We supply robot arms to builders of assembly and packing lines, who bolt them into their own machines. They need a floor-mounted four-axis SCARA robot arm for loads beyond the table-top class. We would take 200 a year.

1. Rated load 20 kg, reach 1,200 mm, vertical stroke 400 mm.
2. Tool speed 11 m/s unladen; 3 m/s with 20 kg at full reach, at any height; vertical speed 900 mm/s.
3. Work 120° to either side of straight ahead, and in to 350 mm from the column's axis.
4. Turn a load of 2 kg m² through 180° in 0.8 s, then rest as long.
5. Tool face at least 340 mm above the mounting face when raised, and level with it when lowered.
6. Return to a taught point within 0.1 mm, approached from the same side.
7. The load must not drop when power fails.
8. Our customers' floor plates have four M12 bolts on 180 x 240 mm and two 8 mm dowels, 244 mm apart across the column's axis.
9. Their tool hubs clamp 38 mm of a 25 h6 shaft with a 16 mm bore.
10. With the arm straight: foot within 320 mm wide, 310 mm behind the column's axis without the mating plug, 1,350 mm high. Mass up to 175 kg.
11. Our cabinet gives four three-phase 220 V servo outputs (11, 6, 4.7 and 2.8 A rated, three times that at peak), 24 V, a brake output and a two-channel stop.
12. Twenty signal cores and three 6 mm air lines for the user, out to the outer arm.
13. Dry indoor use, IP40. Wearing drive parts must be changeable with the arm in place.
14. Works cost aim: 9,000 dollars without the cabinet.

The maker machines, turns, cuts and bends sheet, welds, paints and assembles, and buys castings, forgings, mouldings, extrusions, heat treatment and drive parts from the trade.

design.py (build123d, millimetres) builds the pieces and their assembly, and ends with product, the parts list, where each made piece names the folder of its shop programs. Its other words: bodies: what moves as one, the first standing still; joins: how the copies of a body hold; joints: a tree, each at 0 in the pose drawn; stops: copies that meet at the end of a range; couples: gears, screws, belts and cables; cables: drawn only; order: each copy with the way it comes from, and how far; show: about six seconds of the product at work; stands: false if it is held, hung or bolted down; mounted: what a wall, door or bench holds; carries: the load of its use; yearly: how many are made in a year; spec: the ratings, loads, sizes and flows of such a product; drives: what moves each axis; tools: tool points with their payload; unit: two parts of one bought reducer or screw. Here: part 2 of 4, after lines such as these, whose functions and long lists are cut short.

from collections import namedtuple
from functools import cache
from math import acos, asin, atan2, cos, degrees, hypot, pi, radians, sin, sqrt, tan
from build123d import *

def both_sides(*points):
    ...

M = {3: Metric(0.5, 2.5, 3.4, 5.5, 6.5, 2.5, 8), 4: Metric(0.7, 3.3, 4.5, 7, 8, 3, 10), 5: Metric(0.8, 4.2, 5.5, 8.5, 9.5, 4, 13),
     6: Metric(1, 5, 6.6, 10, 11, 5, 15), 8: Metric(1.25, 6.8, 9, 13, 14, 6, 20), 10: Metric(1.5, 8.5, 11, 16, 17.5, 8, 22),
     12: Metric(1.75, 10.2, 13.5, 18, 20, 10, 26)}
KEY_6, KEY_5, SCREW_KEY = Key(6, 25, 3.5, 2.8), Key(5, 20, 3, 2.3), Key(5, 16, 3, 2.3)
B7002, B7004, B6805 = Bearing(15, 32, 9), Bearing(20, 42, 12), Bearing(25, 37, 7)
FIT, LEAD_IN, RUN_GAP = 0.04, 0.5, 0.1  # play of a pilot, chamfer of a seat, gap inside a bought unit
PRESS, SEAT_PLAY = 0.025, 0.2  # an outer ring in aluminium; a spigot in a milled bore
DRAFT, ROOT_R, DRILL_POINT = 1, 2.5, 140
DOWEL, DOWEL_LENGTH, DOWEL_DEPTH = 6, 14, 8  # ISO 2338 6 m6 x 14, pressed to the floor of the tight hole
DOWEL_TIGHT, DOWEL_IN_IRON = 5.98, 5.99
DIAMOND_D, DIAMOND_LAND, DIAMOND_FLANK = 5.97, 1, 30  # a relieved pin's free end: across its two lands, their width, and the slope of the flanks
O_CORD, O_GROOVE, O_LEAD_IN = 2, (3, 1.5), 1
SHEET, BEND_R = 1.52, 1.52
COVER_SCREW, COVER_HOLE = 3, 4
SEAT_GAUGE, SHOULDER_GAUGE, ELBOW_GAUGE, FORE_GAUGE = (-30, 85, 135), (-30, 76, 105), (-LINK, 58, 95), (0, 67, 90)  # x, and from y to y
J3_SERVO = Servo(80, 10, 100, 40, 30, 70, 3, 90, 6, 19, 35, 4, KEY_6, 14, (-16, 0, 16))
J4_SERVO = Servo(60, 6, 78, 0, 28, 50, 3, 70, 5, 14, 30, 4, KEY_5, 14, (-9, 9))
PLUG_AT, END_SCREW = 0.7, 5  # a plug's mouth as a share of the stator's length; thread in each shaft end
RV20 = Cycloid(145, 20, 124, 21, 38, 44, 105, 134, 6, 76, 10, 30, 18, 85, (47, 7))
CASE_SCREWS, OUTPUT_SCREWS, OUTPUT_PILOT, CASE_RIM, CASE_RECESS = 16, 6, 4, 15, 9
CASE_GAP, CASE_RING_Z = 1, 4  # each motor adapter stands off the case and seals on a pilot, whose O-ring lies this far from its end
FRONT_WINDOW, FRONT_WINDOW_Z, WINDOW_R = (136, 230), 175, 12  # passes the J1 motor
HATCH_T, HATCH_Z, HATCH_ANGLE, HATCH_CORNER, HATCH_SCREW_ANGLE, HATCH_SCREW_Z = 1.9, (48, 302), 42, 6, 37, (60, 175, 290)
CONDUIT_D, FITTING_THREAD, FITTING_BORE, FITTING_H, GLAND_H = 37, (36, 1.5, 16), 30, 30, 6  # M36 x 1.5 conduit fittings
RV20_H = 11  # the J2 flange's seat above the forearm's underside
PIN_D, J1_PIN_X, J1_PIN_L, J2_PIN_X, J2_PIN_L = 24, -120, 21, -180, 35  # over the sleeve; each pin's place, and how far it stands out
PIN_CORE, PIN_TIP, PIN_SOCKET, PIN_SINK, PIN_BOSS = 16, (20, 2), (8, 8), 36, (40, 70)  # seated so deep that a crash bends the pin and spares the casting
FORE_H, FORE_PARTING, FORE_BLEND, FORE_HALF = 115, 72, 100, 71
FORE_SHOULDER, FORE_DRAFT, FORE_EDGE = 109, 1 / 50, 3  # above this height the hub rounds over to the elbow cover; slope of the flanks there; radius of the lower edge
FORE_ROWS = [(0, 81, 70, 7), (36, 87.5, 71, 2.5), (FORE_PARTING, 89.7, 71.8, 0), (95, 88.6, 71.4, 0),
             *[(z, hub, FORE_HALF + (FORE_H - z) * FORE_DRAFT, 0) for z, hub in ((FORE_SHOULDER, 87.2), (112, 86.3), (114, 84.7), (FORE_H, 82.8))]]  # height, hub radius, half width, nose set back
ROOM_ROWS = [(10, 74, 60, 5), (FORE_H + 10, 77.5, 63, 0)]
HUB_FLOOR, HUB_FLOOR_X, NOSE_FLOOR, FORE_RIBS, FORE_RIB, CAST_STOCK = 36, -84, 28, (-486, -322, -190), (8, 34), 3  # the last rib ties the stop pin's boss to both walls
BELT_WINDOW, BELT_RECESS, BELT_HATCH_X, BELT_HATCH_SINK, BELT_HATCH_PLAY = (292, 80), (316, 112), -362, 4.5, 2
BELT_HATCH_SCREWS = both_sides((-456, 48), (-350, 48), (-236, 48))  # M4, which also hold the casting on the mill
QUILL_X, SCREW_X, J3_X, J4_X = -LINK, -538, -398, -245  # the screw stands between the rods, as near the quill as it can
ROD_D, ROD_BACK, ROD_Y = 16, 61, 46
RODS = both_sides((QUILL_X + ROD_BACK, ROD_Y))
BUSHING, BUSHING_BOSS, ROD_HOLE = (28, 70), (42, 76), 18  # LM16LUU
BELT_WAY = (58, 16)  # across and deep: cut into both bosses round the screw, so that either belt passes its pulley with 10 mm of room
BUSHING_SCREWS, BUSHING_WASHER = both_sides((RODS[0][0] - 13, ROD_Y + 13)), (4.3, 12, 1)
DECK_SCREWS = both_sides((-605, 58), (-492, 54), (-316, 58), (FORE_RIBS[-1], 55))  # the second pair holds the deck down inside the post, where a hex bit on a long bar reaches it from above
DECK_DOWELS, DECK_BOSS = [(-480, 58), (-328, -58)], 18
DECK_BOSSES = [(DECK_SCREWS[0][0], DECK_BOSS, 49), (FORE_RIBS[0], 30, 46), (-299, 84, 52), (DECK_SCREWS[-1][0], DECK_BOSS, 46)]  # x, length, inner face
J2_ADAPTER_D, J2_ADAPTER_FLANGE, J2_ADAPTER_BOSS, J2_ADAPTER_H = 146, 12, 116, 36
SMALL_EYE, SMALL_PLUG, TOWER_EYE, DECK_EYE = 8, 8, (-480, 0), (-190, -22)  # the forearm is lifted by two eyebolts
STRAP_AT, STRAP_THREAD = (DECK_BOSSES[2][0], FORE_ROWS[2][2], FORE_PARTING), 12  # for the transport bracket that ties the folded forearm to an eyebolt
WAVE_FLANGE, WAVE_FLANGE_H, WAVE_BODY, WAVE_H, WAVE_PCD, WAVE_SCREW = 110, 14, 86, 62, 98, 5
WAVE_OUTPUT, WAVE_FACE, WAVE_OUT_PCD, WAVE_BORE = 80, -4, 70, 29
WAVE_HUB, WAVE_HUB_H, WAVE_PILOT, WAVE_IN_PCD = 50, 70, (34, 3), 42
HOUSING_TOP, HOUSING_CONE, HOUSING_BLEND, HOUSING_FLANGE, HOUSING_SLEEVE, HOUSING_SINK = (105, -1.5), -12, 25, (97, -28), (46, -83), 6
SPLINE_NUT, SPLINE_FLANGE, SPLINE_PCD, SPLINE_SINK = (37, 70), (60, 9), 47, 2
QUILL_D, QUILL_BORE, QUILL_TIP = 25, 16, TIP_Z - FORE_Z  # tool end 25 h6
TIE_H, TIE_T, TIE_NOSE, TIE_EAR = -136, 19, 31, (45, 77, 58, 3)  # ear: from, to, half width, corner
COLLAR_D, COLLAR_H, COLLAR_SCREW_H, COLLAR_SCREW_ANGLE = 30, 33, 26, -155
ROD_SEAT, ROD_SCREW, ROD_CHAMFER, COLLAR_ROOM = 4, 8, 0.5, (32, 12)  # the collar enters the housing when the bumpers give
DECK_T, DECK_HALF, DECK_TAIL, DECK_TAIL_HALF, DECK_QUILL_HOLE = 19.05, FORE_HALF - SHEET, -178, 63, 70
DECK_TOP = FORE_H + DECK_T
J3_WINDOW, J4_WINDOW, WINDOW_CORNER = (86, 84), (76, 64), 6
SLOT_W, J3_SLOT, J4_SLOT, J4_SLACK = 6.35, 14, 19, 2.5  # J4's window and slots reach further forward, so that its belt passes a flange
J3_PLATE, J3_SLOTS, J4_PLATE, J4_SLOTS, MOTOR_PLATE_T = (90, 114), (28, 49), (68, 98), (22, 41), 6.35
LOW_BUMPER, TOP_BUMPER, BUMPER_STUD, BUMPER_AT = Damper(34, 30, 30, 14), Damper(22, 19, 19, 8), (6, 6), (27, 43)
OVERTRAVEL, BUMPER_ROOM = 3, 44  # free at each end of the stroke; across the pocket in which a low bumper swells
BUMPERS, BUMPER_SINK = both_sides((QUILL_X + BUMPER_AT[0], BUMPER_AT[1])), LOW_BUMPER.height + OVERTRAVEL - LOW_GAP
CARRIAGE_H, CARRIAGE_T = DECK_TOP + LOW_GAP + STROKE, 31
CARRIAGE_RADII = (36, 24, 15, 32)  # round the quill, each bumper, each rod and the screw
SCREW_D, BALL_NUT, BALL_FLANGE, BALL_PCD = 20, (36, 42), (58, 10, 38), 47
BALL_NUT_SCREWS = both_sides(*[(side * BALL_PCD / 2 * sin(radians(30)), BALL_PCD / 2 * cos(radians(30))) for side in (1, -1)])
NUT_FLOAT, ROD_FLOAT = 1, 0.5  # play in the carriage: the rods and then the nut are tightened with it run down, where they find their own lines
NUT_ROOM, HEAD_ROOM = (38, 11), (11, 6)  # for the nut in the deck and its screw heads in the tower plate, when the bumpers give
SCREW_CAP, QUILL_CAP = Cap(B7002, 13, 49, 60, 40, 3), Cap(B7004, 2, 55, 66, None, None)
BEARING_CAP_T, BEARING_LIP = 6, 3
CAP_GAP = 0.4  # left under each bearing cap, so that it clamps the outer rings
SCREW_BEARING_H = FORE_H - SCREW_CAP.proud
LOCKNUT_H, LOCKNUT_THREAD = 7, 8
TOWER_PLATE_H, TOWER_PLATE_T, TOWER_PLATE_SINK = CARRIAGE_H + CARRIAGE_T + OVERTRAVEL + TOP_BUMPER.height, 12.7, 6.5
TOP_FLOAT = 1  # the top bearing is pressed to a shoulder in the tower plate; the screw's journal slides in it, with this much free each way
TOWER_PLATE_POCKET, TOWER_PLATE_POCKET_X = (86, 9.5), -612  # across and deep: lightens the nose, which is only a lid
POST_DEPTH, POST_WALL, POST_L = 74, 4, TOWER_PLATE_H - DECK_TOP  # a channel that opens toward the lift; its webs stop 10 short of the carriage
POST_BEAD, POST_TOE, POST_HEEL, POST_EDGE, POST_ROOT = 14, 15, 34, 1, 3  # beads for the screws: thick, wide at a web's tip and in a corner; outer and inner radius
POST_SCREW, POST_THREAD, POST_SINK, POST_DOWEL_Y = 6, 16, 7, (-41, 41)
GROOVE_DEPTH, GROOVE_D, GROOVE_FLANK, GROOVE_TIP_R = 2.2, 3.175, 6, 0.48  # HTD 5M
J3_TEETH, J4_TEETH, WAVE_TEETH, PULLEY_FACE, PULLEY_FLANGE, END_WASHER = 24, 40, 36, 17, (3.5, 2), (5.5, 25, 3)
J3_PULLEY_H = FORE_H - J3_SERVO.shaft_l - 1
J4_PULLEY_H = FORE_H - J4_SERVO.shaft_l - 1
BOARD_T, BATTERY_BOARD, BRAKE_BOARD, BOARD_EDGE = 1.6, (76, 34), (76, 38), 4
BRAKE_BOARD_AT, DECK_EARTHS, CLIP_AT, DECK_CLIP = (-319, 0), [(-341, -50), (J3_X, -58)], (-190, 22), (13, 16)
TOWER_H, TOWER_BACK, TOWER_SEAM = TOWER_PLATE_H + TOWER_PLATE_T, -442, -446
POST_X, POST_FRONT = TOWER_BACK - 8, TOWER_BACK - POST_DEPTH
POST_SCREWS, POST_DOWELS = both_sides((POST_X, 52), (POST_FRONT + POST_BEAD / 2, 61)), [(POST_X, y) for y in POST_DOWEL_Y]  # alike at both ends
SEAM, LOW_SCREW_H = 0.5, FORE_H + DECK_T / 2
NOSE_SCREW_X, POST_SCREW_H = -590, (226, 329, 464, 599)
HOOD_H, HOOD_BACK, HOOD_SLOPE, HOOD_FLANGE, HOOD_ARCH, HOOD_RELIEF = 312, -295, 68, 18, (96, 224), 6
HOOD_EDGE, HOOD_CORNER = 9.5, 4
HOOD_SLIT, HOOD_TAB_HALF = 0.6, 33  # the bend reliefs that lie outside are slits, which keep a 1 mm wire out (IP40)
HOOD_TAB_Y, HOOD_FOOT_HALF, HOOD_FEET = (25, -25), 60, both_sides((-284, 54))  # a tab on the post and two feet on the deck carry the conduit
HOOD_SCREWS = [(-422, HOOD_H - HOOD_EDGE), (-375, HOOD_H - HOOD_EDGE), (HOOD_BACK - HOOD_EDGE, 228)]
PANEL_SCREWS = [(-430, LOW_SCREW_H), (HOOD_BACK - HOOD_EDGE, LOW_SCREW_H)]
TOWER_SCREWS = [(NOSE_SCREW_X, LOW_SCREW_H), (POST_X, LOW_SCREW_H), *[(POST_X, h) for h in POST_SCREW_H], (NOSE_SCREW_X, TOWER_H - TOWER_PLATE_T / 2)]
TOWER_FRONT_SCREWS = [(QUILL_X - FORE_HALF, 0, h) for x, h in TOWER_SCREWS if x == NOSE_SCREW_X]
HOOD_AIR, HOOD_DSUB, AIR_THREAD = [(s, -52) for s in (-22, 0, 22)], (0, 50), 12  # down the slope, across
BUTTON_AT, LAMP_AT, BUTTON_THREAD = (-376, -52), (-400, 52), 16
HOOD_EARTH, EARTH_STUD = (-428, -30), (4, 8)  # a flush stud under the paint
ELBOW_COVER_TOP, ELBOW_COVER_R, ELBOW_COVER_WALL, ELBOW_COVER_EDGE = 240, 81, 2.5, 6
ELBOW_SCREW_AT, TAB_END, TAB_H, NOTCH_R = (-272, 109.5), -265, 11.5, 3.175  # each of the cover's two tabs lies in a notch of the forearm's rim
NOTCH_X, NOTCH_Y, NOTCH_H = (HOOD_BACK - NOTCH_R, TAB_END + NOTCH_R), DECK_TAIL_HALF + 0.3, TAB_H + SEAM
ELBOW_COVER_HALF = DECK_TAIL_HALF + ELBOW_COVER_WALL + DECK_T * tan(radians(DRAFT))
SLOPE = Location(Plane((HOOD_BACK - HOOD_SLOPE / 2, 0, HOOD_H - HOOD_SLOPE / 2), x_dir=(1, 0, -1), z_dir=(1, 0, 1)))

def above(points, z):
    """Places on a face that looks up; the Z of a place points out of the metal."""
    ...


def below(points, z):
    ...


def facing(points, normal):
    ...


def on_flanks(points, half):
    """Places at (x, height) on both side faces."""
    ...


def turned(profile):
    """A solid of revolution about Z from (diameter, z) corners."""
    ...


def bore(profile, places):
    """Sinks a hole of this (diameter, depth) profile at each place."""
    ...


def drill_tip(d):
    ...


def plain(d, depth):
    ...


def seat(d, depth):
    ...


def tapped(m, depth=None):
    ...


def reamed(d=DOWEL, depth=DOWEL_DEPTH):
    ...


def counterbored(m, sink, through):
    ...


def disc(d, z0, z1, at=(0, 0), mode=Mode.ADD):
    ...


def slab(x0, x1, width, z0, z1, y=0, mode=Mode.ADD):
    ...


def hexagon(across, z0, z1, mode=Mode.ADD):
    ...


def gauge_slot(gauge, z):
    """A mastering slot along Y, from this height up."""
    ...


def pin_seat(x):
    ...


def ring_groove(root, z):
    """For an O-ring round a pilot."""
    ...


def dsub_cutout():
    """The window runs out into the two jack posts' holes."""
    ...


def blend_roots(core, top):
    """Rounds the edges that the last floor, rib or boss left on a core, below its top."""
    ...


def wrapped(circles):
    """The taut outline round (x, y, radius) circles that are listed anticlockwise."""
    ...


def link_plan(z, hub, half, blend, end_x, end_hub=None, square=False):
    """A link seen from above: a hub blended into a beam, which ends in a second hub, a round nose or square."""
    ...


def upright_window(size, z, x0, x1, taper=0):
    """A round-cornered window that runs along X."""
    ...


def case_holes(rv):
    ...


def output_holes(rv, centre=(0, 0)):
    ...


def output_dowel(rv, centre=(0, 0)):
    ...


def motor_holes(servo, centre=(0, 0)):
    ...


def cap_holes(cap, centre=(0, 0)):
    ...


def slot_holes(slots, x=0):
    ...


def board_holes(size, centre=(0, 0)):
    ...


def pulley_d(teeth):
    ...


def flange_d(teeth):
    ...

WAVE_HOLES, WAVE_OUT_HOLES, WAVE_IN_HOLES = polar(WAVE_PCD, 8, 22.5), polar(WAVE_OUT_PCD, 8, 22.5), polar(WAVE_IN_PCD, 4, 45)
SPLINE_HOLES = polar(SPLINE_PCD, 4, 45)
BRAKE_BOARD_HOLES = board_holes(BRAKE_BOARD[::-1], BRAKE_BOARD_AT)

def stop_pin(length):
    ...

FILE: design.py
def make_j1_stop_pin():
    return stop_pin(J1_PIN_L)


def make_j2_stop_pin():
    return stop_pin(J2_PIN_L)


# ================================================================ Forearm
def fore_plan(z, hub, half, set_back):
    return link_plan(z, hub, half, FORE_BLEND, QUILL_X + set_back)


@cache
def fore_body():
    with BuildPart() as body:
        for low, high in ((0, FORE_PARTING), (FORE_PARTING, FORE_SHOULDER), (FORE_SHOULDER, FORE_H)):
            loft([fore_plan(*row) for row in FORE_ROWS if low <= row[0] <= high])
        fillet(body.edges().group_by(Axis.Z)[0], FORE_EDGE)
    return body.part


@cache
def fore_room():
    """The cored inside of the tub, less its floors, bosses and ribs."""
    top, wide = ROOM_ROWS[-1][0], 4 * FORE_HALF
    with BuildPart() as room:
        loft([fore_plan(*row) for row in ROOM_ROWS])
        fillet(room.edges().group_by(Axis.Z)[0], 5)
        slab(HUB_FLOOR_X, wide, wide, 0, HUB_FLOOR + CAST_STOCK, mode=Mode.SUBTRACT)
        blend_roots(room, top)
        slab(QUILL_X - wide, RODS[0][0], wide, 0, NOSE_FLOOR, mode=Mode.SUBTRACT)
        blend_roots(room, top)
        with BuildSketch():
            with Locations(*[(x, y * 1.5) for x, y in RODS]):
                SlotCenterToCenter(ROD_Y, BUSHING_BOSS[0], rotation=90)
        extrude(amount=BUSHING_BOSS[1], mode=Mode.SUBTRACT)
        blend_roots(room, top)
        for x, length, inside in DECK_BOSSES:
            with BuildSketch():
                with Locations(*both_sides((x, inside + DECK_BOSS))):
                    RectangleRounded(length, 2 * DECK_BOSS, DECK_BOSS / 2 - 1)
            extrude(amount=top + 1, mode=Mode.SUBTRACT)
            blend_roots(room, top)
        disc(PIN_BOSS[0], 0, PIN_BOSS[1], (J2_PIN_X, 0), Mode.SUBTRACT)
        blend_roots(room, top)
        for x in FORE_RIBS:
            slab(x - FORE_RIB[0] / 2, x + FORE_RIB[0] / 2, wide, 0, FORE_RIB[1], mode=Mode.SUBTRACT)
            blend_roots(room, top)
    return room.part


def hatch_opening(size, top, reach, taper):
    """A drafted prism from this height down past the underside by reach."""
    with BuildPart() as opening:
        with BuildSketch(Plane.XY.offset(top)):
            with Locations((BELT_HATCH_X, 0)):
                RectangleRounded(*size, WINDOW_R)
        extrude(amount=-top - reach, taper=taper)
    return opening.part


def belt_recess():
    with BuildPart() as recess:
        add(hatch_opening(BELT_RECESS, BELT_HATCH_SINK, 1, -10 * DRAFT))
        fillet(recess.edges().group_by(Axis.Z)[-1], BELT_HATCH_PLAY)
    return recess.part


def belt_window(reach=1):
    return hatch_opening(BELT_WINDOW, ROOM_ROWS[0][0] + 2 * ROOT_R, reach, 2 * DRAFT)


def make_forearm():
    quill = (QUILL_X, 0)
    with BuildPart() as fore:
        add(fore_body())
        add([fore_room(), belt_recess(), belt_window()], mode=Mode.SUBTRACT)
        bore(plain(4, ROOM_ROWS[0][0] - BELT_HATCH_SINK), below(BELT_HATCH_SCREWS, BELT_HATCH_SINK))
        # Elbow: the reducer's case from below, the motor adapter from above
        bore(seat(RV20.flange + 1, RV20_H), below([(0, 0)], 0))
        bore(seat(RV20.body, HUB_FLOOR), below([(0, 0)], RV20_H))
        bore(plain(J2_ADAPTER_D + 1, CAST_STOCK + 1), above([(0, 0)], HUB_FLOOR + CAST_STOCK + 1))
        bore(plain(M[RV20.screw].clear, HUB_FLOOR - RV20_H), below(case_holes(RV20), RV20_H))
        pin_seat(J2_PIN_X)
        gauge_slot(FORE_GAUGE, 0)
        bore(tapped(SMALL_EYE, STRAP_THREAD), facing([STRAP_AT], (0, 1, 0)))
        # Nose: the strain-wave reducer and both bushings from below
        bore(seat(WAVE_FLANGE + 1, WAVE_FLANGE_H), below([quill], 0))
        bore(seat(WAVE_BODY, NOSE_FLOOR - WAVE_FLANGE_H), below([quill], WAVE_FLANGE_H))
        bore(plain(WAVE_SCREW, NOSE_FLOOR - WAVE_FLANGE_H), below([(QUILL_X + x, y) for x, y in WAVE_HOLES], WAVE_FLANGE_H))
        bore(seat(*BUSHING) + [(ROD_HOLE, BUSHING[1]), (ROD_HOLE, BUSHING_BOSS[1])], below(RODS, 0))
        bore(tapped(4), below(BUSHING_SCREWS, 0))
        bore(seat(*BELT_WAY), above([(SCREW_X, 0)], BUSHING_BOSS[1]))
        # Rim: the deck's screws and dowels, and a notch for each tab of the elbow cover
        bore(tapped(6), above(DECK_SCREWS, FORE_H))
        bore(reamed(DOWEL_TIGHT), above(DECK_DOWELS, FORE_H))
        with BuildSketch(Plane.XY.offset(FORE_H)):
            with Locations(*both_sides((sum(NOTCH_X) / 2, NOTCH_Y + NOTCH_H))):
                RectangleRounded(NOTCH_X[1] - NOTCH_X[0], 2 * NOTCH_H, NOTCH_R)
        extrude(amount=-NOTCH_H, mode=Mode.SUBTRACT)
        bore(tapped(COVER_SCREW), on_flanks([ELBOW_SCREW_AT], NOTCH_Y))
    return fore.part


def belt_hatch_outline():
    with BuildSketch() as outline:
        with Locations((BELT_HATCH_X, 0)):
            RectangleRounded(*[side - 2 * BELT_HATCH_PLAY for side in BELT_RECESS], WINDOW_R)
        with Locations(*BELT_HATCH_SCREWS):
            Circle((M[4].clear + 0.5) / 2, mode=Mode.SUBTRACT)
    return outline.sketch


def make_belt_hatch():
    """Both belts come out here, under the end of the ball screw. The J3 belt slides down off the screw's pulley.
    The J4 belt's front loop is first lifted through the deck's quill hole and over the quill, which is let down 60 out of the raised carriage."""
    with BuildPart() as hatch:
        extrude(belt_hatch_outline(), HATCH_T)
    return hatch.part


def deck_outline():
    with BuildSketch() as outline:
        with Locations((QUILL_X, 0)):
            Circle(DECK_HALF)
            Rectangle(HOOD_BACK - QUILL_X, 2 * DECK_HALF, align=(Align.MIN, Align.CENTER))
        with Locations((J3_X, 0)):
            RectangleRounded(DECK_TAIL - J3_X, 2 * DECK_TAIL_HALF, WINDOW_CORNER, align=(Align.MIN, Align.CENTER))
        with Locations((QUILL_X, 0)):
            Circle(DECK_QUILL_HOLE / 2, mode=Mode.SUBTRACT)
        for x, size in ((J3_X, J3_WINDOW), (J4_X - J4_SLACK, J4_WINDOW)):
            with Locations((x, 0)):
                RectangleRounded(*size, WINDOW_CORNER, mode=Mode.SUBTRACT)
    return outline.sketch


DECK_SLOTS = [(J3_SLOT, slot_holes(J3_SLOTS, J3_X)), (J4_SLOT, slot_holes(J4_SLOTS, J4_X - J4_SLACK))]
SLOT_SCREWS = slot_holes(J3_SLOTS, J3_X) + slot_holes(J4_SLOTS, J4_X)
DECK_EDGE_HOLES = on_flanks([(x, DECK_T / 2) for x, h in TOWER_SCREWS + PANEL_SCREWS if h == LOW_SCREW_H], DECK_HALF) + facing([(QUILL_X - DECK_HALF, 0, DECK_T / 2)], (-1, 0, 0))
SCREW_SEAT, TOP_RELIEF, BUMPER_THREAD = 2 * B7002.width - SCREW_CAP.proud, (B7002.outside - 2 * BEARING_LIP, B7002.width + TOP_FLOAT), BUMPER_STUD[1] + 1.5


def make_deck():
    screw, lip = [(SCREW_X, 0)], B7002.outside - 2 * BEARING_LIP
    with BuildPart() as deck:
        extrude(deck_outline(), DECK_T)
        with BuildSketch():
            for length, places in DECK_SLOTS:
                with Locations(*places):
                    SlotOverall(length, SLOT_W)
        extrude(amount=DECK_T, mode=Mode.SUBTRACT)
        bore(seat(B7002.outside, SCREW_SEAT) + [(lip, SCREW_SEAT), (lip, DECK_T)], below(screw, 0))
        bore(plain(*NUT_ROOM), above(screw, DECK_T))
        bore(tapped(4), below(cap_holes(SCREW_CAP, *screw), 0))
        bore(plain(ROD_HOLE, DECK_T), below(RODS, 0))
        bore(plain(M[6].clear, DECK_T), below(DECK_SCREWS, 0))
        bore(counterbored(POST_SCREW, POST_SINK, DECK_T), below(POST_SCREWS, 0))
        bore(reamed(), below(DECK_DOWELS, 0))
        bore(reamed(), above(POST_DOWELS, DECK_T))
        bore(tapped(BUMPER_STUD[0], BUMPER_THREAD), above(BUMPERS, DECK_T))
        bore(tapped(3), above(BRAKE_BOARD_HOLES, DECK_T))
        bore(tapped(4), above([*DECK_EARTHS, CLIP_AT, *HOOD_FEET], DECK_T))
        bore(plain(SMALL_EYE, DECK_T), above([DECK_EYE], DECK_T))
        bore(tapped(COVER_SCREW), DECK_EDGE_HOLES)
    return deck.part


POST_EDGE_HOLES = on_flanks([(POST_X, h - DECK_TOP) for h in POST_SCREW_H], DECK_HALF)
POST_HOOD_HOLES = facing([(TOWER_BACK - POST_WALL, y, HOOD_H - HOOD_EDGE - DECK_TOP) for y in HOOD_TAB_Y], (-1, 0, 0))


def post_corners():
    """The channel's section as x, y and radius: from the back along one web, round its toe and heel, and home by the other."""
    toe, heel, web = POST_FRONT + POST_BEAD, TOWER_BACK - POST_BEAD, DECK_HALF - POST_WALL
    outside = [(TOWER_BACK, DECK_HALF), (POST_FRONT, DECK_HALF)]
    inside = [(POST_FRONT, DECK_HALF - POST_TOE), (toe, DECK_HALF - POST_TOE), (toe, web), (heel, web), (heel, DECK_HALF - POST_HEEL), (TOWER_BACK - POST_WALL, DECK_HALF - POST_HEEL)]
    half = [(*p, POST_EDGE) for p in outside] + [(*p, POST_ROOT) for p in inside]
    return half + [(x, -y, r) for x, y, r in half[::-1]]


def make_tower_post():
    """The tower's frame. Its webs carry the top bumpers' blow and the swing loads to the deck, so that the cover carries neither."""
    with BuildPart() as post:
        with BuildSketch() as section:
            Polygon(*[(x, y) for x, y, _ in post_corners()], align=None)
            for x, y, r in post_corners():
                fillet(section.vertices().sort_by_distance((x, y))[0], r)
        extrude(amount=POST_L)
        bore(tapped(POST_SCREW, POST_THREAD), below(POST_SCREWS, 0) + above(POST_SCREWS, POST_L))
        bore(plain(DOWEL_TIGHT, DOWEL_DEPTH) + [(0, DOWEL_DEPTH + drill_tip(DOWEL))], below(POST_DOWELS, 0) + above(POST_DOWELS, POST_L))
        bore(tapped(COVER_SCREW), POST_EDGE_HOLES)
        bore(plain(COVER_HOLE, POST_WALL), POST_HOOD_HOLES)
    return post.part


def tower_plate_outline():
    with BuildSketch() as outline:
        with Locations((QUILL_X, 0)):
            Circle(DECK_HALF)
            Rectangle(TOWER_BACK - QUILL_X, 2 * DECK_HALF, align=(Align.MIN, Align.CENTER))
    return outline.sketch


TOWER_PLATE_EDGE_HOLES = on_flanks([(NOSE_SCREW_X, TOWER_PLATE_T / 2)], DECK_HALF) + facing([(QUILL_X - DECK_HALF, 0, TOWER_PLATE_T / 2)], (-1, 0, 0))
NUT_HEADS = [(SCREW_X + x, y) for x, y in BALL_NUT_SCREWS]


def make_tower_plate():
    with BuildPart() as plate:
        extrude(tower_plate_outline(), TOWER_PLATE_T)
        bore(seat(B7002.outside - PRESS, B7002.width) + [(TOP_RELIEF[0], B7002.width), TOP_RELIEF], below([(SCREW_X, 0)], 0))
        bore(plain(*HEAD_ROOM), below(NUT_HEADS, 0))
        bore(plain(SMALL_EYE, TOWER_PLATE_T), above([TOWER_EYE], TOWER_PLATE_T))
        bore(plain(*TOWER_PLATE_POCKET), below([(TOWER_PLATE_POCKET_X, 0)], 0))
        bore(counterbored(POST_SCREW, TOWER_PLATE_SINK, TOWER_PLATE_T), above(POST_SCREWS, TOWER_PLATE_T))
        bore(reamed(), below(POST_DOWELS, 0))
        bore(tapped(BUMPER_STUD[0], BUMPER_THREAD), below(BUMPERS, 0))
        bore(tapped(COVER_SCREW), TOWER_PLATE_EDGE_HOLES)
    return plate.part


def motor_plate_outline(size):
    with BuildSketch() as outline:
        RectangleRounded(*size, 4)
    return outline.sketch


def motor_plate(servo, size, slots):
    with BuildPart() as plate:
        extrude(motor_plate_outline(size), MOTOR_PLATE_T)
        bore(seat(servo.pilot, MOTOR_PLATE_T), above([(0, 0)], MOTOR_PLATE_T))
        bore(plain(servo.screw, MOTOR_PLATE_T), above(motor_holes(servo), MOTOR_PLATE_T))
        bore(plain(5, MOTOR_PLATE_T), above(slot_holes(slots), MOTOR_PLATE_T))
    return plate.part


def make_j3_motor_plate():
    return motor_plate(J3_SERVO, J3_PLATE, J3_SLOTS)


def make_j4_motor_plate():
    return motor_plate(J4_SERVO, J4_PLATE, J4_SLOTS)


# ================================================================ Belt drives
Pulley = namedtuple("Pulley", "teeth bore hub length key flanged", defaults=[True])  # length: from the foot of the belt's track to the end of the hub
J3_MOTOR_PULLEY = Pulley(J3_TEETH, J3_SERVO.shaft, 32, FORE_H - J3_SERVO.collar - J3_PULLEY_H, KEY_6)

J4_MOTOR_PULLEY = Pulley(J4_TEETH, J4_SERVO.shaft, 28, FORE_H - J4_SERVO.collar - J4_PULLEY_H, KEY_5)
SCREW_PULLEY = Pulley(J3_TEETH, B7002.bore + FIT / 2, None, PULLEY_FACE + PULLEY_FLANGE[1], SCREW_KEY, False)  # the J3 belt slides on from below, and the motor's flanges guide it
WAVE_PULLEY, WAVE_PULLEY_SINK = Pulley(WAVE_TEETH, WAVE_BORE, WAVE_HUB, J4_PULLEY_H + PULLEY_FACE - WAVE_HUB_H, None), 8


def groove_centres(teeth):
    """Of the groove on +X: the centre of its root, that of the tip radius on its +Y side, and the flank's outward normal."""
    tip, root_r, lean = pulley_d(teeth) / 2, GROOVE_D / 2, radians(GROOVE_FLANK)
    root, flank, normal = Vector(tip - GROOVE_DEPTH + root_r, 0), Vector(cos(lean), sin(lean)), Vector(-sin(lean), cos(lean))
    foot = root + normal * (root_r + GROOVE_TIP_R)
    rise = sqrt(foot.dot(flank) ** 2 - foot.length ** 2 + (tip - GROOVE_TIP_R) ** 2) - foot.dot(flank)
    return root, foot + flank * rise, normal


def toothed_outline(teeth):
    (root, corner, normal), tip, pitch = groove_centres(teeth), pulley_d(teeth) / 2, 360 / teeth
    low, high, land = root + normal * (GROOVE_D / 2), corner - normal * GROOVE_TIP_R, corner.normalized() * tip
    across = lambda p: Vector(p.X, -p.Y)
    with BuildLine() as tooth:
        RadiusArc(across(land), across(high), -GROOVE_TIP_R)
        Line(across(high), across(low))
        ThreePointArc(across(low), (tip - GROOVE_DEPTH, 0), low)
        Line(low, high)
        RadiusArc(high, land, -GROOVE_TIP_R)
        RadiusArc(land, across(land).rotate(Axis.Z, pitch), -tip)
    with BuildSketch() as outline:
        make_face([edge.rotate(Axis.Z, k * pitch) for k in range(teeth) for edge in tooth.edges()])
    return outline.sketch


def pulley_profile(p):
    """The turned blank: the toothed end at z = 0, then the flange and the hub."""
    tip, flange, rim = pulley_d(p.teeth), flange_d(p.teeth), PULLEY_FACE + PULLEY_FLANGE[1]
    return [(p.bore + 2 * LEAD_IN, 0), (tip, 0), (tip, PULLEY_FACE), (flange, PULLEY_FACE), (flange, rim), (p.hub, rim), (p.hub, p.length - LEAD_IN),
            (p.hub - 2 * LEAD_IN, p.length), (p.bore + 0.6, p.length), (p.bore, p.length - 0.3), (p.bore, LEAD_IN)]


def make_reducer_pulley():
    p = WAVE_PULLEY
    with BuildPart() as wheel:
        add(turned([(0, PULLEY_FACE), *pulley_profile(p)[3:8], (0, p.length)]))
        extrude(toothed_outline(p.teeth), PULLEY_FACE, dir=(0, 0, 1))
        bore(seat(p.bore, p.length), below([(0, 0)], 0))
        bore(seat(WAVE_PILOT[0], WAVE_PILOT[1] + 1), above([(0, 0)], p.length))
        bore(counterbored(4, WAVE_PULLEY_SINK, p.length), below(WAVE_IN_HOLES, 0))
    return wheel.part


# ================================================================ Lift and quill
def bearing_cap_profile(cap):
    """From the mouth of the seat round the outside to the lip; a deep cap has a slimmer body behind its flange."""
    b, d, t, recess = cap.bearing, cap.d, BEARING_CAP_T, cap.proud - CAP_GAP
    end, lip = recess + cap.lip_t if cap.body else t, b.outside - 2 * BEARING_LIP + 2
    body = [(cap.body, t), (cap.body, end - 0.5), (cap.body - 1, end)] if cap.body else []
    return [(b.outside + 2 * LEAD_IN, 0), (d - 1, 0), (d, 0.5), (d, t - 0.5), (d - 1, t), *body, (lip, end), (lip, recess), (b.outside, recess), (b.outside, LEAD_IN)]


def bearing_cap(cap):
    with BuildPart() as part:
        add(turned(bearing_cap_profile(cap)))
        bore(plain(M[4].clear, BEARING_CAP_T), above(cap_holes(cap), BEARING_CAP_T))
    return part.part


def make_screw_bearing_cap():
    return bearing_cap(SCREW_CAP)


def make_quill_bearing_cap():
    return bearing_cap(QUILL_CAP)


ROD_SEATS, SCREW_BACK, QUILL_SEAT = both_sides((ROD_BACK, ROD_Y)), SCREW_X - QUILL_X, 2 * B7004.width - QUILL_CAP.proud
CARRIAGE_NUT_SCREWS = [(SCREW_BACK + x, y) for x, y in BALL_NUT_SCREWS]


def carriage_outline():
    (nose, cheek, ear, tail), (x, y) = CARRIAGE_RADII, BUMPER_AT
    return wrapped([(0, 0, nose), (x, -y, cheek), (ROD_BACK, -ROD_Y, ear), (SCREW_BACK, 0, tail), (ROD_BACK, ROD_Y, ear), (x, y, cheek)])


def make_carriage():
    lip = B7004.outside - 2 * BEARING_LIP
    with BuildPart() as carriage:
        extrude(carriage_outline(), CARRIAGE_T)
        bore(seat(B7004.outside, QUILL_SEAT) + [(lip, QUILL_SEAT), (lip, CARRIAGE_T)], above([(0, 0)], CARRIAGE_T))
        bore(tapped(4), above(cap_holes(QUILL_CAP), CARRIAGE_T))
        bore(counterbored(ROD_SCREW, ROD_SCREW + 1, CARRIAGE_T), above(ROD_SEATS, CARRIAGE_T))
        bore(seat(BALL_NUT[0] + NUT_FLOAT, CARRIAGE_T), above([(SCREW_BACK, 0)], CARRIAGE_T))
        bore(tapped(5), above(CARRIAGE_NUT_SCREWS, CARRIAGE_T))
        bore(seat(ROD_D + ROD_FLOAT, ROD_SEAT), below(ROD_SEATS, 0))
        bore(plain(BUMPER_ROOM, BUMPER_SINK), below(both_sides(BUMPER_AT), 0))
    return carriage.part


def tie_outline():
    start, end, half, r = TIE_EAR
    return wrapped([(0, 0, TIE_NOSE), (start, r - half, r), (end - r, r - half, r), (end - r, half - r, r), (start, half - r, r)])


def make_tie_plate():
    lip, floor = B6805.outside - 2 * BEARING_LIP, 2 * B6805.width
    with BuildPart() as plate:
        extrude(tie_outline(), TIE_T)
        bore(seat(B6805.outside - PRESS, floor) + [(lip, floor), (lip, floor + 0.5), (QUILL_D + 1, floor + 0.5), (QUILL_D + 1, TIE_T)], above([(0, 0)], TIE_T))
        bore(seat(ROD_D, ROD_SEAT), above(ROD_SEATS, TIE_T))
        bore(counterbored(ROD_SCREW, ROD_SCREW + 0.5, TIE_T), below(ROD_SEATS, 0))
    return plate.part


ROD_H = TIE_H + TIE_T - ROD_SEAT
ROD_L = CARRIAGE_H + ROD_SEAT - ROD_H


def make_guide_rod():
    with BuildPart() as rod:
        disc(ROD_D, 0, ROD_L)
        chamfer(rod.edges().filter_by(GeomType.CIRCLE), ROD_CHAMFER)
        bore(tapped(ROD_SCREW), below([(0, 0)], 0) + above([(0, 0)], ROD_L))
    return rod.part


def housing_profile():
    """z = 0 is the face that meets the reducer's output."""
    (top_d, top), (flange_d, flange), (sleeve_d, end) = HOUSING_TOP, HOUSING_FLANGE, HOUSING_SLEEVE
    nut, recess, nut_end = SPLINE_NUT[0], SPLINE_FLANGE[0] + 1, WAVE_FACE - SPLINE_SINK - SPLINE_NUT[1] + SPLINE_FLANGE[1] - 1
    outside = [(top_d, top), (top_d, top - 1), (flange_d, HOUSING_CONE), (flange_d, flange + 1), (flange_d - 2, flange), (sleeve_d, flange), (sleeve_d, end + 1), (sleeve_d - 2, end)]
    room, room_top = COLLAR_ROOM[0], end + COLLAR_ROOM[1]
    inside = [(room, end), (room, room_top), (QUILL_D + 1, room_top), (QUILL_D + 1, nut_end), (nut, nut_end), (nut, WAVE_FACE - SPLINE_SINK - LEAD_IN), (nut + 2 * LEAD_IN, WAVE_FACE - SPLINE_SINK),
              (recess, WAVE_FACE - SPLINE_SINK), (recess, WAVE_FACE), (WAVE_OUTPUT, WAVE_FACE), (WAVE_OUTPUT, top - LEAD_IN), (WAVE_OUTPUT + 2 * LEAD_IN, top)]
    return [(d, h - WAVE_FACE) for d, h in outside + inside]


def make_quill_housing():
    underside = HOUSING_FLANGE[1] - WAVE_FACE
    with BuildPart() as housing:
        add(turned(housing_profile()))
        fillet(housing.edges().filter_by_position(Axis.Z, HOUSING_CONE - WAVE_FACE - 0.1, HOUSING_CONE - WAVE_FACE + 0.1), HOUSING_BLEND)
        bore(counterbored(WAVE_SCREW, HOUSING_SINK, -underside), below(WAVE_OUT_HOLES, underside))
        bore(tapped(5), above(SPLINE_HOLES, -SPLINE_SINK))
    return housing.part


def collar_profile():
    return [(QUILL_D + 0.6, 0), (COLLAR_D - 1.5, 0), (COLLAR_D, 0.75), (COLLAR_D, COLLAR_H - 0.5), (COLLAR_D - 1, COLLAR_H), (QUILL_D + 0.6, COLLAR_H), (QUILL_D, COLLAR_H - 0.3), (QUILL_D, 0.3)]


def make_quill_collar():
    with BuildPart() as collar:
        add(turned(collar_profile()))
        bore(plain(4, COLLAR_D / 4), facing([(COLLAR_D / 2, 0, COLLAR_SCREW_H)], (1, 0, 0)))
    return collar.part


# ================================================================ Covers
def make_tower_cover():
    with BuildPart() as cover:
        with BuildSketch(Plane.XY.offset(FORE_H + SEAM)):
            for half, mode in ((FORE_HALF, Mode.ADD), (DECK_HALF, Mode.SUBTRACT)):
                with Locations((QUILL_X, 0)):
                    Circle(half, mode=mode)
                    Rectangle(TOWER_BACK - QUILL_X, 2 * half, align=(Align.MIN, Align.CENTER), mode=mode)
        extrude(amount=TOWER_H - FORE_H - SEAM)
        slab(TOWER_SEAM, TOWER_BACK, 2 * FORE_HALF, FORE_H, HOOD_H + SEAM, mode=Mode.SUBTRACT)
        bore(plain(COVER_HOLE, 2 * SHEET), on_flanks(TOWER_SCREWS, FORE_HALF) + facing(TOWER_FRONT_SCREWS, (-1, 0, 0)))
    return cover.part


def side_panel_outline():
    with BuildSketch() as outline:
        front, low = TOWER_SEAM + SEAM, FORE_H + SEAM
        Polygon((front, low), (HOOD_BACK, low), (HOOD_BACK, HOOD_H - HOOD_SLOPE), (HOOD_BACK - HOOD_SLOPE, HOOD_H), (front, HOOD_H), align=None)
        fillet(outline.vertices().filter_by(lambda v: v.X > front + 1 and v.Y > low + 1), BEND_R + SHEET)
        with Locations(*HOOD_SCREWS, *PANEL_SCREWS):
            Circle(COVER_HOLE / 2, mode=Mode.SUBTRACT)
    return outline.sketch


def make_side_panel():
    with BuildPart() as panel:
        extrude(side_panel_outline(), SHEET)
    return panel.part


CLINCH_HOLE = 4.2
HOOD_FRONT, HOOD_LOW, HOOD_FLAT = TOWER_BACK + SEAM, DECK_TOP + SEAM, DECK_HALF - BEND_R - SHEET
HOOD_EAR, HOOD_HEEL = HOOD_FLAT - HOOD_TAB_HALF - HOOD_SLIT, HOOD_FLAT - HOOD_FOOT_HALF - SHEET  # widths that stay flat beside the tab and each foot, and close the corners
HOOD_TAB_HOLES = facing([(TOWER_BACK, y, HOOD_H - HOOD_EDGE) for y in HOOD_TAB_Y], (-1, 0, 0))


def hood_flanges(plane, length):
    """Turns both edges of a flat down over this length; the plane's Y points out of the sheet."""
    with BuildPart() as flanges:
        with BuildSketch(plane) as section:
            Polygon((HOOD_FLAT, 0), (HOOD_FLAT, -SHEET), (DECK_HALF - SHEET, -SHEET), (DECK_HALF - SHEET, -HOOD_FLANGE), (DECK_HALF, -HOOD_FLANGE), (DECK_HALF, 0), align=None)
            fillet(section.vertices().sort_by_distance((DECK_HALF, 0))[0], BEND_R + SHEET - 0.001)
            fillet(section.vertices().sort_by_distance((DECK_HALF - SHEET, -SHEET))[0], BEND_R - 0.001)
            mirror(about=Plane.YZ)
        extrude(amount=length, dir=plane.z_dir)
    return flanges.part


def make_hood():
    crown, eave, mitre = HOOD_BACK - HOOD_SLOPE, HOOD_H - HOOD_SLOPE, SHEET * tan(radians(22.5))
    tab, toe, sole, round_r = HOOD_H - HOOD_FLANGE, HOOD_BACK + HOOD_FLANGE, DECK_TOP + SHEET, BEND_R + SHEET
    with BuildPart() as hood:
        with BuildSketch(Plane.XZ):
            with BuildLine():
                FilletPolyline((TOWER_BACK, tab), (TOWER_BACK, HOOD_H), (crown, HOOD_H), (HOOD_BACK, eave), (HOOD_BACK, sole), (toe, sole), radius=[round_r, round_r, round_r, BEND_R])
                FilletPolyline((TOWER_BACK + SHEET, tab), (TOWER_BACK + SHEET, HOOD_H - SHEET), (crown - mitre, HOOD_H - SHEET), (HOOD_BACK - SHEET, eave - mitre),
                               (HOOD_BACK - SHEET, DECK_TOP), (toe, DECK_TOP), radius=[BEND_R, BEND_R, BEND_R, round_r])
                Line((TOWER_BACK, tab), (TOWER_BACK + SHEET, tab))
                Line((toe, sole), (toe, DECK_TOP))
            make_face()
        extrude(amount=DECK_HALF, both=True)
        for side in (1, -1):
            slab(TOWER_BACK, crown - HOOD_RELIEF + HOOD_SLIT, 2 * round_r, tab, HOOD_H, side * DECK_HALF, Mode.SUBTRACT)
            slab(HOOD_BACK - SHEET, HOOD_BACK, 2 * round_r, DECK_TOP, eave - HOOD_RELIEF + HOOD_SLIT, side * DECK_HALF, Mode.SUBTRACT)
            slab(crown - HOOD_RELIEF, crown - HOOD_RELIEF + HOOD_SLIT, 2, HOOD_H - SHEET, HOOD_H, side * HOOD_FLAT, Mode.SUBTRACT)
            slab(HOOD_BACK - SHEET, HOOD_BACK, 2, eave - HOOD_RELIEF, eave - HOOD_RELIEF + HOOD_SLIT, side * HOOD_FLAT, Mode.SUBTRACT)
            slab(TOWER_BACK, TOWER_BACK + HOOD_CORNER, 2 * (DECK_HALF - HOOD_TAB_HALF), tab, HOOD_H, side * DECK_HALF, Mode.SUBTRACT)
            slab(HOOD_BACK - SHEET, toe, 2 * (DECK_HALF - HOOD_FOOT_HALF), DECK_TOP, DECK_TOP + HOOD_CORNER, side * DECK_HALF, Mode.SUBTRACT)
            slab(HOOD_FRONT, TOWER_BACK + HOOD_CORNER, HOOD_EAR, HOOD_H - SHEET, HOOD_H, side * (HOOD_FLAT - HOOD_EAR / 2))
            slab(HOOD_BACK - SHEET, HOOD_BACK, HOOD_HEEL, HOOD_LOW, DECK_TOP + HOOD_CORNER, side * (HOOD_FLAT - HOOD_HEEL / 2))
        add(hood_flanges(Plane((HOOD_FRONT, 0, HOOD_H), x_dir=(0, 1, 0), z_dir=(1, 0, 0)), crown - HOOD_RELIEF - HOOD_FRONT))
        add(hood_flanges(Plane((HOOD_BACK, 0, HOOD_LOW), x_dir=(0, -1, 0), z_dir=(0, 0, 1)), eave - HOOD_RELIEF - HOOD_LOW))
        add(upright_window((HOOD_ARCH[0], 2 * (HOOD_ARCH[1] - DECK_TOP)), DECK_TOP, HOOD_BACK - 2 * SHEET, toe), mode=Mode.SUBTRACT)
        bore(plain(CLINCH_HOLE, SHEET), on_flanks(HOOD_SCREWS, DECK_HALF) + HOOD_TAB_HOLES)
        bore(plain(M[4].clear + 0.5, SHEET), above(HOOD_FEET, sole))
        bore(plain(BUTTON_THREAD + 0.4, SHEET), above([BUTTON_AT, LAMP_AT], HOOD_H))
        bore(plain(EARTH_STUD[0], SHEET), above([HOOD_EARTH], HOOD_H))
        with BuildSketch(Plane(SLOPE)):
            Circle(FITTING_THREAD[0] / 2 + 0.2)
            with Locations(*HOOD_AIR):
                Circle(AIR_THREAD / 2 + 0.2)
            with Locations(HOOD_DSUB):
                add(dsub_cutout())
        extrude(amount=-SHEET, mode=Mode.SUBTRACT)
    return hood.part


def elbow_cover_form(wall=0, below_rim=0, ahead=20):
    """The cover's outside, or with wall its inside. It leans by the draft of its forming tool."""
    lean, top = tan(radians(DRAFT)), ELBOW_COVER_TOP - wall
    with BuildPart() as form:
        loft([link_plan(z, ELBOW_COVER_R - wall - (z - FORE_H) * lean, ELBOW_COVER_HALF - wall - (z - FORE_H) * lean, FORE_BLEND + wall,
                        HOOD_BACK - ahead + (z - FORE_H) * lean, square=True) for z in (FORE_H - below_rim, top)])
        fillet([e for e in form.edges().group_by(Axis.Z)[-1] if e.center().X > HOOD_BACK], ELBOW_COVER_EDGE - wall)
    return form.part


ELBOW_COVER_SCREWS = on_flanks([ELBOW_SCREW_AT], ELBOW_COVER_HALF + (FORE_H - ELBOW_SCREW_AT[1]) * tan(radians(DRAFT)) + 0.03)


def make_elbow_cover():
    with BuildPart() as cover:
        add(elbow_cover_form(0, TAB_H))
        add(elbow_cover_form(ELBOW_COVER_WALL, TAB_H + 1), mode=Mode.SUBTRACT)
        split(bisect_by=Plane.YZ.offset(HOOD_BACK + SEAM / 2))
        slab(TAB_END, 2 * ELBOW_COVER_R, 4 * ELBOW_COVER_R, 0, FORE_H + SEAM / 2, mode=Mode.SUBTRACT)
        bore(plain(COVER_HOLE, 2 * ELBOW_COVER_WALL), ELBOW_COVER_SCREWS)
    return cover.part


def bare_board(size):
    with BuildPart() as board:
        with BuildSketch():
            Rectangle(*size)
            with Locations(*board_holes(size)):
                Circle(1.6, mode=Mode.SUBTRACT)
        extrude(amount=BOARD_T)
    return board.part


def make_battery_board():
    return bare_board(BATTERY_BOARD)


def make_brake_board():
    return bare_board(BRAKE_BOARD)


# ================================================================ Bought parts: fasteners, bearings and seals
@cache
def make_cap_screw(m, length):
    with BuildPart() as screw:
        disc(M[m].head, 0, m)
        chamfer(screw.edges().group_by(Axis.Z)[-1], m / 10)
        disc(m, -length, 0)
        hexagon(M[m].key, 0.45 * m, m, Mode.SUBTRACT)
    return screw.part


@cache
def make_button_screw(m, length):
    with BuildPart() as screw:
        add(turned([(0, -length), (m, -length), (m, 0), (1.9 * m, 0), (1.9 * m, 0.08 * m), (1.73 * m, 0.22 * m), (0.9 * m, 0.55 * m), (0, 0.55 * m)]))
        hexagon(0.64 * m, 0.2 * m, m, Mode.SUBTRACT)
    return screw.part


@cache
def make_flat_screw(m, length):
    with BuildPart() as screw:
        add(turned([(0, -length), (m, -length), (m, -0.62 * m), (2.24 * m, 0), (0, 0)]))
        hexagon(0.63 * m, -0.44 * m, 0, Mode.SUBTRACT)
    return screw.part


def make_set_screw(m, length):
    with BuildPart() as screw:
        add(turned([(0, 0), (m, 0), (m, 0.12 * m - length), (0.76 * m, -length), (0, -length)]))
        hexagon(m / 2, -0.39 * length, 0, Mode.SUBTRACT)
    return screw.part


def make_ring(inside, outside, height):
    with BuildPart() as ring:
        disc(outside, 0, height)
        disc(inside, 0, height, mode=Mode.SUBTRACT)
    return ring.part


def make_dowel():
    with BuildPart() as pin:
        disc(DOWEL, 0, DOWEL_LENGTH)
        chamfer(pin.edges().filter_by(GeomType.CIRCLE), 0.6)
    return pin.part


def make_relieved_pin():
    """A diamond pin: its free end locates in X only, so that the distance between two holes may stray along Y."""
    slope = tan(radians(DIAMOND_FLANK))
    tip = sqrt(DIAMOND_D**2 - DIAMOND_LAND**2) / 2 + DIAMOND_LAND / 2 / slope
    with BuildSketch() as head:
        Polygon((tip, 0), (0, tip * slope), (-tip, 0), (0, -tip * slope), align=None)
        Circle(DIAMOND_D / 2, mode=Mode.INTERSECT)
    with BuildPart() as pin:
        add(make_dowel())
        with BuildSketch(Plane.XY.offset(DOWEL_DEPTH)):
            Circle(DOWEL)
            add(head.sketch, mode=Mode.SUBTRACT)
        extrude(amount=DOWEL_LENGTH - DOWEL_DEPTH, mode=Mode.SUBTRACT)
    return pin.part


def make_stud():
    with BuildPart() as stud:
        disc(EARTH_STUD[0], 0, EARTH_STUD[1])
        chamfer(stud.edges().group_by(Axis.Z)[-1], 0.45)
    return stud.part


def make_jack_post():
    with BuildPart() as post:
        hexagon(4.8, 0, 4.5)
        disc(3, -6, 0)
        disc(2.8, 1, 4.5, mode=Mode.SUBTRACT)
    return post.part


def make_clinch_nut():
    with BuildPart() as nut:
        add(turned([(3, -0.9), (CLINCH_HOLE, -0.9), (CLINCH_HOLE, 0), (6.3, 0), (6.3, 1.5), (3, 1.5)]))
    return nut.part


def make_panel_nut(thread, across, height):
    with BuildPart() as nut:
        hexagon(across, 0, height)
        disc(thread, 0, height, mode=Mode.SUBTRACT)
    return nut.part


def make_locknut(b):
    """A slotted shaft nut whose nose bears on the inner ring only."""
    with BuildPart() as nut:
        add(turned([(b.bore, 0), (b.bore + 5, 0), (1.6 * b.bore, 1.5), (1.6 * b.bore, LOCKNUT_H), (b.bore, LOCKNUT_H)]))
        with PolarLocations(0.8 * b.bore, 4):
            Box(4, 4, 2 * LOCKNUT_H, mode=Mode.SUBTRACT)
    return nut.part


def key_shape(key, shaft, z):
    """A parallel key in the +X side of a shaft, with its middle at height z."""
    with BuildPart() as part:
        with BuildSketch(Plane.YZ.offset(shaft / 2 - key.in_shaft)):
            with Locations((0, z)):
                SlotOverall(key.length, key.width, rotation=90)
        extrude(amount=key.width)
    return part.part


def make_key(key):
    return key_shape(key, 2 * key.in_shaft, 0)


def key_place(key, shaft, z):
    return Pos(shaft / 2 - key.in_shaft, 0, z)


def make_inner_ring(b):
    return make_ring(b.bore, b.bore + 0.32 * (b.outside - b.bore), b.width)


def make_outer_ring(b):
    return make_ring(b.bore + 0.32 * (b.outside - b.bore) + 0.5, b.outside, b.width)


def make_o_ring(inside):
    with BuildPart() as ring:
        Torus((inside + O_CORD) / 2, O_CORD / 2)
    return ring.part


def o_groove(inside, z):
    with Locations((0, 0, z)):
        add(make_ring(inside + O_CORD - O_GROOVE[0], inside + O_CORD + O_GROOVE[0], O_GROOVE[1]), mode=Mode.SUBTRACT)


def make_lip_seal(rv):
    (outside, width), lip = rv.seal, rv.hub
    with BuildPart() as seal:
        add(turned([(lip + 2, 0), (outside, 0), (outside, width), (outside - 4, width), (outside - 4, 2), (lip + 5, 2), (lip + 4, width - 1), (lip, width - 1), (lip, width - 2.5)]))
    return seal.part


def make_grease_nipple():
    with BuildPart() as nipple:
        add(turned([(2, -5), (6, -5), (6, 0), (4.5, 4), (4.5, 6), (6.5, 7.5), (4.5, 10), (2, 10)]))
        hexagon(7, 0, 3)
        disc(2, -5, 10, mode=Mode.SUBTRACT)
    return nipple.part


def make_bumper(b):
    """A barrel of elastomer that folds as it is pressed."""
    with BuildPart() as bumper:
        with BuildSketch(Plane.XZ):
            with BuildLine():
                Polyline((b.foot / 2, b.height), (b.d / 4, b.height), (b.d / 4, b.height / 5), (0, b.height / 5), (0, 0), (b.foot / 2, 0))
                ThreePointArc((b.foot / 2, 0), (b.d / 2, b.height / 2), (b.foot / 2, b.height))
            make_face()
        revolve(axis=Axis.Z)
        disc(BUMPER_STUD[0], -BUMPER_STUD[1], 0)
    return bumper.part


def make_pin_sleeve(length):
    with BuildPart() as sleeve:
        add(make_ring(PIN_CORE - FIT, PIN_D, length - PIN_TIP[1]))
        chamfer(sleeve.edges().group_by(Axis.Z)[-1].sort_by(SortBy.RADIUS)[-1], 1)
    return sleeve.part


def make_ball_bushing():
    with BuildPart() as bushing:
        add(make_ring(ROD_D + FIT, *BUSHING))
        chamfer(bushing.edges().filter_by(GeomType.CIRCLE), LEAD_IN)
    return bushing.part


# ================================================================ Bought parts: servo motors (flange face at z = 0, shaft toward -Z)
def plug_mouths(servo):
    return [(servo.side / 2 + servo.plug / 2 + 1, y, round(PLUG_AT * servo.body)) for y in servo.plugs]


def make_stator(servo):
    s = servo
    with BuildPart() as stator:
        with BuildSketch():
            RectangleRounded(s.side, s.side, s.side / 9)
        extrude(amount=s.body)
        with BuildSketch(Plane.XY.offset(s.flange)):
            reach = s.pcd / 2 / sqrt(2) + s.side / 2 - M[s.screw].head / 2 - 1.5
            with GridLocations(2 * reach, 2 * reach, 2, 2):
                RectangleRounded(s.side, s.side, M[s.screw].head / 2)
        extrude(amount=s.body, mode=Mode.SUBTRACT)
        add(turned([(0, 0), (s.pilot - FIT, 0), (s.pilot - FIT, LEAD_IN - s.pilot_h), (s.pilot - 1, -s.pilot_h), (0, -s.pilot_h)]))
        bore(plain(M[s.screw].clear, s.flange), above(motor_holes(s), s.flange))
        disc(0.55 * s.side + 1, 2 * s.flange - RUN_GAP, s.body - s.flange + RUN_GAP, mode=Mode.SUBTRACT)
        disc(s.shaft + 6 + RUN_GAP, -s.pilot_h, s.body, mode=Mode.SUBTRACT)
        for x, y, z in plug_mouths(s):
            slab(s.side / 2 - 1, x + s.plug / 2, s.plug, z - 2.2 * s.plug, z - 1.2 * s.plug, y)
            disc(0.8 * s.plug, z - 1.2 * s.plug, z, (x, y))
            disc(s.plug, z - s.plug, z - 0.4 * s.plug, (x, y))
    return stator.part


def key_height(servo):
    return -(servo.shaft_l + servo.collar) / 2


def make_rotor(servo):
    s, shaft, core, end = servo, servo.shaft - FIT / 2, 0.55 * servo.side, servo.body + servo.brake
    with BuildPart() as rotor:
        add(turned([(0, -s.shaft_l), (shaft - 1, -s.shaft_l), (shaft, 0.5 - s.shaft_l), (shaft, -s.collar), (s.shaft + 6, -s.collar), (s.shaft + 6, 2 * s.flange),
                    (core, 2 * s.flange), (core, s.body - s.flange), (s.shaft + 6, s.body - s.flange), (s.shaft + 6, end - 1), (9, end - 1), (9, end + 15), (0, end + 15)]))
        add(key_shape(s.key, s.shaft, key_height(s)), mode=Mode.SUBTRACT)
        bore(tapped(END_SCREW), below([(0, 0)], -s.shaft_l))
    return rotor.part


def make_brake(servo):
    with BuildPart() as brake:
        disc(servo.side - 2, 0, servo.brake)
        chamfer(brake.edges().group_by(Axis.Z)[-1], 3)
        disc(servo.shaft + 7, 0, servo.brake, mode=Mode.SUBTRACT)
    return brake.part


def make_encoder(servo):
    with BuildPart() as encoder:
        disc(0.8 * servo.side, 0, servo.encoder)
        fillet(encoder.edges().group_by(Axis.Z)[-1], 4)
        disc(10, 0, 16, mode=Mode.SUBTRACT)
    return encoder.part


# ================================================================ Bought parts: reducers (cycloidal: flange seat at z = 0, output toward +Z; strain-wave: output toward -Z)
def output_o_ring(rv):
    return rv.hub + 8


def make_reducer_case(rv, ring=None):
    body, bearing, recess, floor = rv.body - FIT, rv.output + 8, rv.body - 2 * CASE_RIM, CASE_RECESS - rv.back
    with BuildPart() as case:
        add(turned([(body - 1, -rv.back), (body, LEAD_IN - rv.back), (body, 0), (rv.flange, 0), (rv.flange, rv.flange_h - 1), (rv.flange - 2, rv.flange_h),
                    (body, rv.flange_h), (body, rv.front - 1), (body - 2, rv.front), (rv.output + RUN_GAP, rv.front), (rv.output + RUN_GAP, rv.flange_h),
                    (bearing + RUN_GAP, rv.flange_h), (bearing + RUN_GAP, floor), (recess, floor), (recess, O_LEAD_IN - rv.back), (recess + 2 * O_LEAD_IN, -rv.back)]))
        bore(plain(rv.screw, rv.flange_h - 3), below(case_holes(rv), 0))
        if ring:
            ring_groove(ring, CASE_RING_Z - rv.back)
    return case.part


def make_reducer_output(rv):
    pilot, bearing, back, way = rv.output - FIT, rv.output + 8, CASE_RECESS - rv.back + RUN_GAP, rv.stem + 2
    with BuildPart() as output:
        add(turned([(rv.hub + 3, back), (bearing, back), (bearing, rv.flange_h - RUN_GAP), (pilot, rv.flange_h - RUN_GAP), (pilot, rv.face - LEAD_IN),
                    (pilot - 1, rv.face), (way, rv.face), (way, 0), (rv.hub + 3, 0)]))
        bore(plain(rv.out_screw, M[rv.out_screw].depth), above(output_holes(rv), rv.face))
        bore(plain(DOWEL, DOWEL_DEPTH), above(output_dowel(rv), rv.face))
        o_groove(output_o_ring(rv), rv.face - O_GROOVE[1])
    return output.part


PINION_WEB = 20


def make_pinion(rv, servo):
    """The reducer's input gear, bored for the motor; z = 0 at the shaft's shoulder, teeth toward +Z."""
    socket, tip = servo.shaft_l - servo.collar + 1, rv.pinion
    with BuildPart() as pinion:
        add(turned([(servo.shaft, 0), (rv.hub - 2, 0), (rv.hub, 2), (rv.hub, socket + 1), (rv.hub - 2, socket + 3), (rv.stem, socket + 3), (rv.stem, tip),
                    (M[END_SCREW].counterbore, tip), (M[END_SCREW].counterbore, socket + PINION_WEB), (M[END_SCREW].clear, socket + PINION_WEB),
                    (M[END_SCREW].clear, socket), (servo.shaft, socket)]))
        slab(0, servo.shaft / 2 + servo.key.in_hub, servo.key.width, 0, socket, mode=Mode.SUBTRACT)
    return pinion.part


WAVE_CUP, WAVE_CUP_H, WAVE_DISC_H, WAVE_SHAFT = 66, 54, 12, 38


def make_wave_case():
    with BuildPart() as case:
        add(turned([(WAVE_OUTPUT + RUN_GAP, 0), (WAVE_FLANGE, 0), (WAVE_FLANGE, WAVE_FLANGE_H), (WAVE_BODY - FIT, WAVE_FLANGE_H), (WAVE_BODY - FIT, WAVE_H - 1),
                    (WAVE_BODY - 2, WAVE_H), (WAVE_SHAFT + RUN_GAP, WAVE_H), (WAVE_SHAFT + RUN_GAP, WAVE_CUP_H + RUN_GAP), (WAVE_CUP + 4, WAVE_CUP_H + RUN_GAP),
                    (WAVE_CUP + 4, WAVE_CUP_H - 14), (WAVE_CUP + RUN_GAP, WAVE_CUP_H - 14), (WAVE_CUP + RUN_GAP, WAVE_DISC_H + RUN_GAP), (WAVE_OUTPUT + RUN_GAP, WAVE_DISC_H + RUN_GAP)]))
        bore(counterbored(WAVE_SCREW, 5.5, WAVE_FLANGE_H), below(WAVE_HOLES, 0))
    return case.part


def make_flexspline():
    """The flexible cup with its output flange, which is the inner ring of the crossed-roller bearing."""
    hollow, teeth = SPLINE_FLANGE[0] + 1, WAVE_CUP_H - 14 + RUN_GAP
    with BuildPart() as cup:
        add(turned([(hollow, WAVE_FACE), (WAVE_OUTPUT - 1, WAVE_FACE), (WAVE_OUTPUT - FIT, WAVE_FACE + LEAD_IN), (WAVE_OUTPUT - FIT, WAVE_DISC_H), (WAVE_CUP, WAVE_DISC_H),
                    (WAVE_CUP, teeth), (WAVE_CUP + 3.8, teeth), (WAVE_CUP + 3.8, WAVE_CUP_H), (WAVE_CUP - 2, WAVE_CUP_H), (WAVE_CUP - 2, WAVE_DISC_H + 1), (hollow, WAVE_DISC_H + 1)]))
        bore(plain(WAVE_SCREW, 11), below(WAVE_OUT_HOLES, WAVE_FACE))
    return cup.part


def make_wave_generator():
    cam, pilot = WAVE_CUP - 2 - RUN_GAP, WAVE_PILOT[0] - FIT
    with BuildPart() as generator:
        add(turned([(WAVE_BORE, WAVE_DISC_H + 4), (WAVE_SHAFT, WAVE_DISC_H + 4), (WAVE_SHAFT, WAVE_CUP_H - 12), (cam, WAVE_CUP_H - 12), (cam, WAVE_CUP_H), (WAVE_SHAFT, WAVE_CUP_H),
                    (WAVE_SHAFT, WAVE_H + RUN_GAP), (WAVE_HUB, WAVE_H + RUN_GAP), (WAVE_HUB, WAVE_HUB_H), (pilot, WAVE_HUB_H), (pilot, WAVE_HUB_H + WAVE_PILOT[1]), (WAVE_BORE, WAVE_HUB_H + WAVE_PILOT[1])]))
        bore(plain(4, WAVE_HUB_H - WAVE_H), above(WAVE_IN_HOLES, WAVE_HUB_H))
    return generator.part


# ================================================================ Bought parts: ball screw, ball spline, pulleys and belts
SCREW_H, SCREW_KEY_H = J3_PULLEY_H - PULLEY_FLANGE[1] - LOCKNUT_THREAD, J3_PULLEY_H + PULLEY_FACE / 2
SCREW_SHOULDER, SCREW_NECK = SCREW_BEARING_H + 2 * B7002.width - SCREW_H, TOWER_PLATE_H - TOP_FLOAT - SCREW_H
SCREW_SPACER = (B7002.bore + RUN_GAP, SCREW_D, SCREW_BEARING_H - J3_PULLEY_H - SCREW_PULLEY.length)
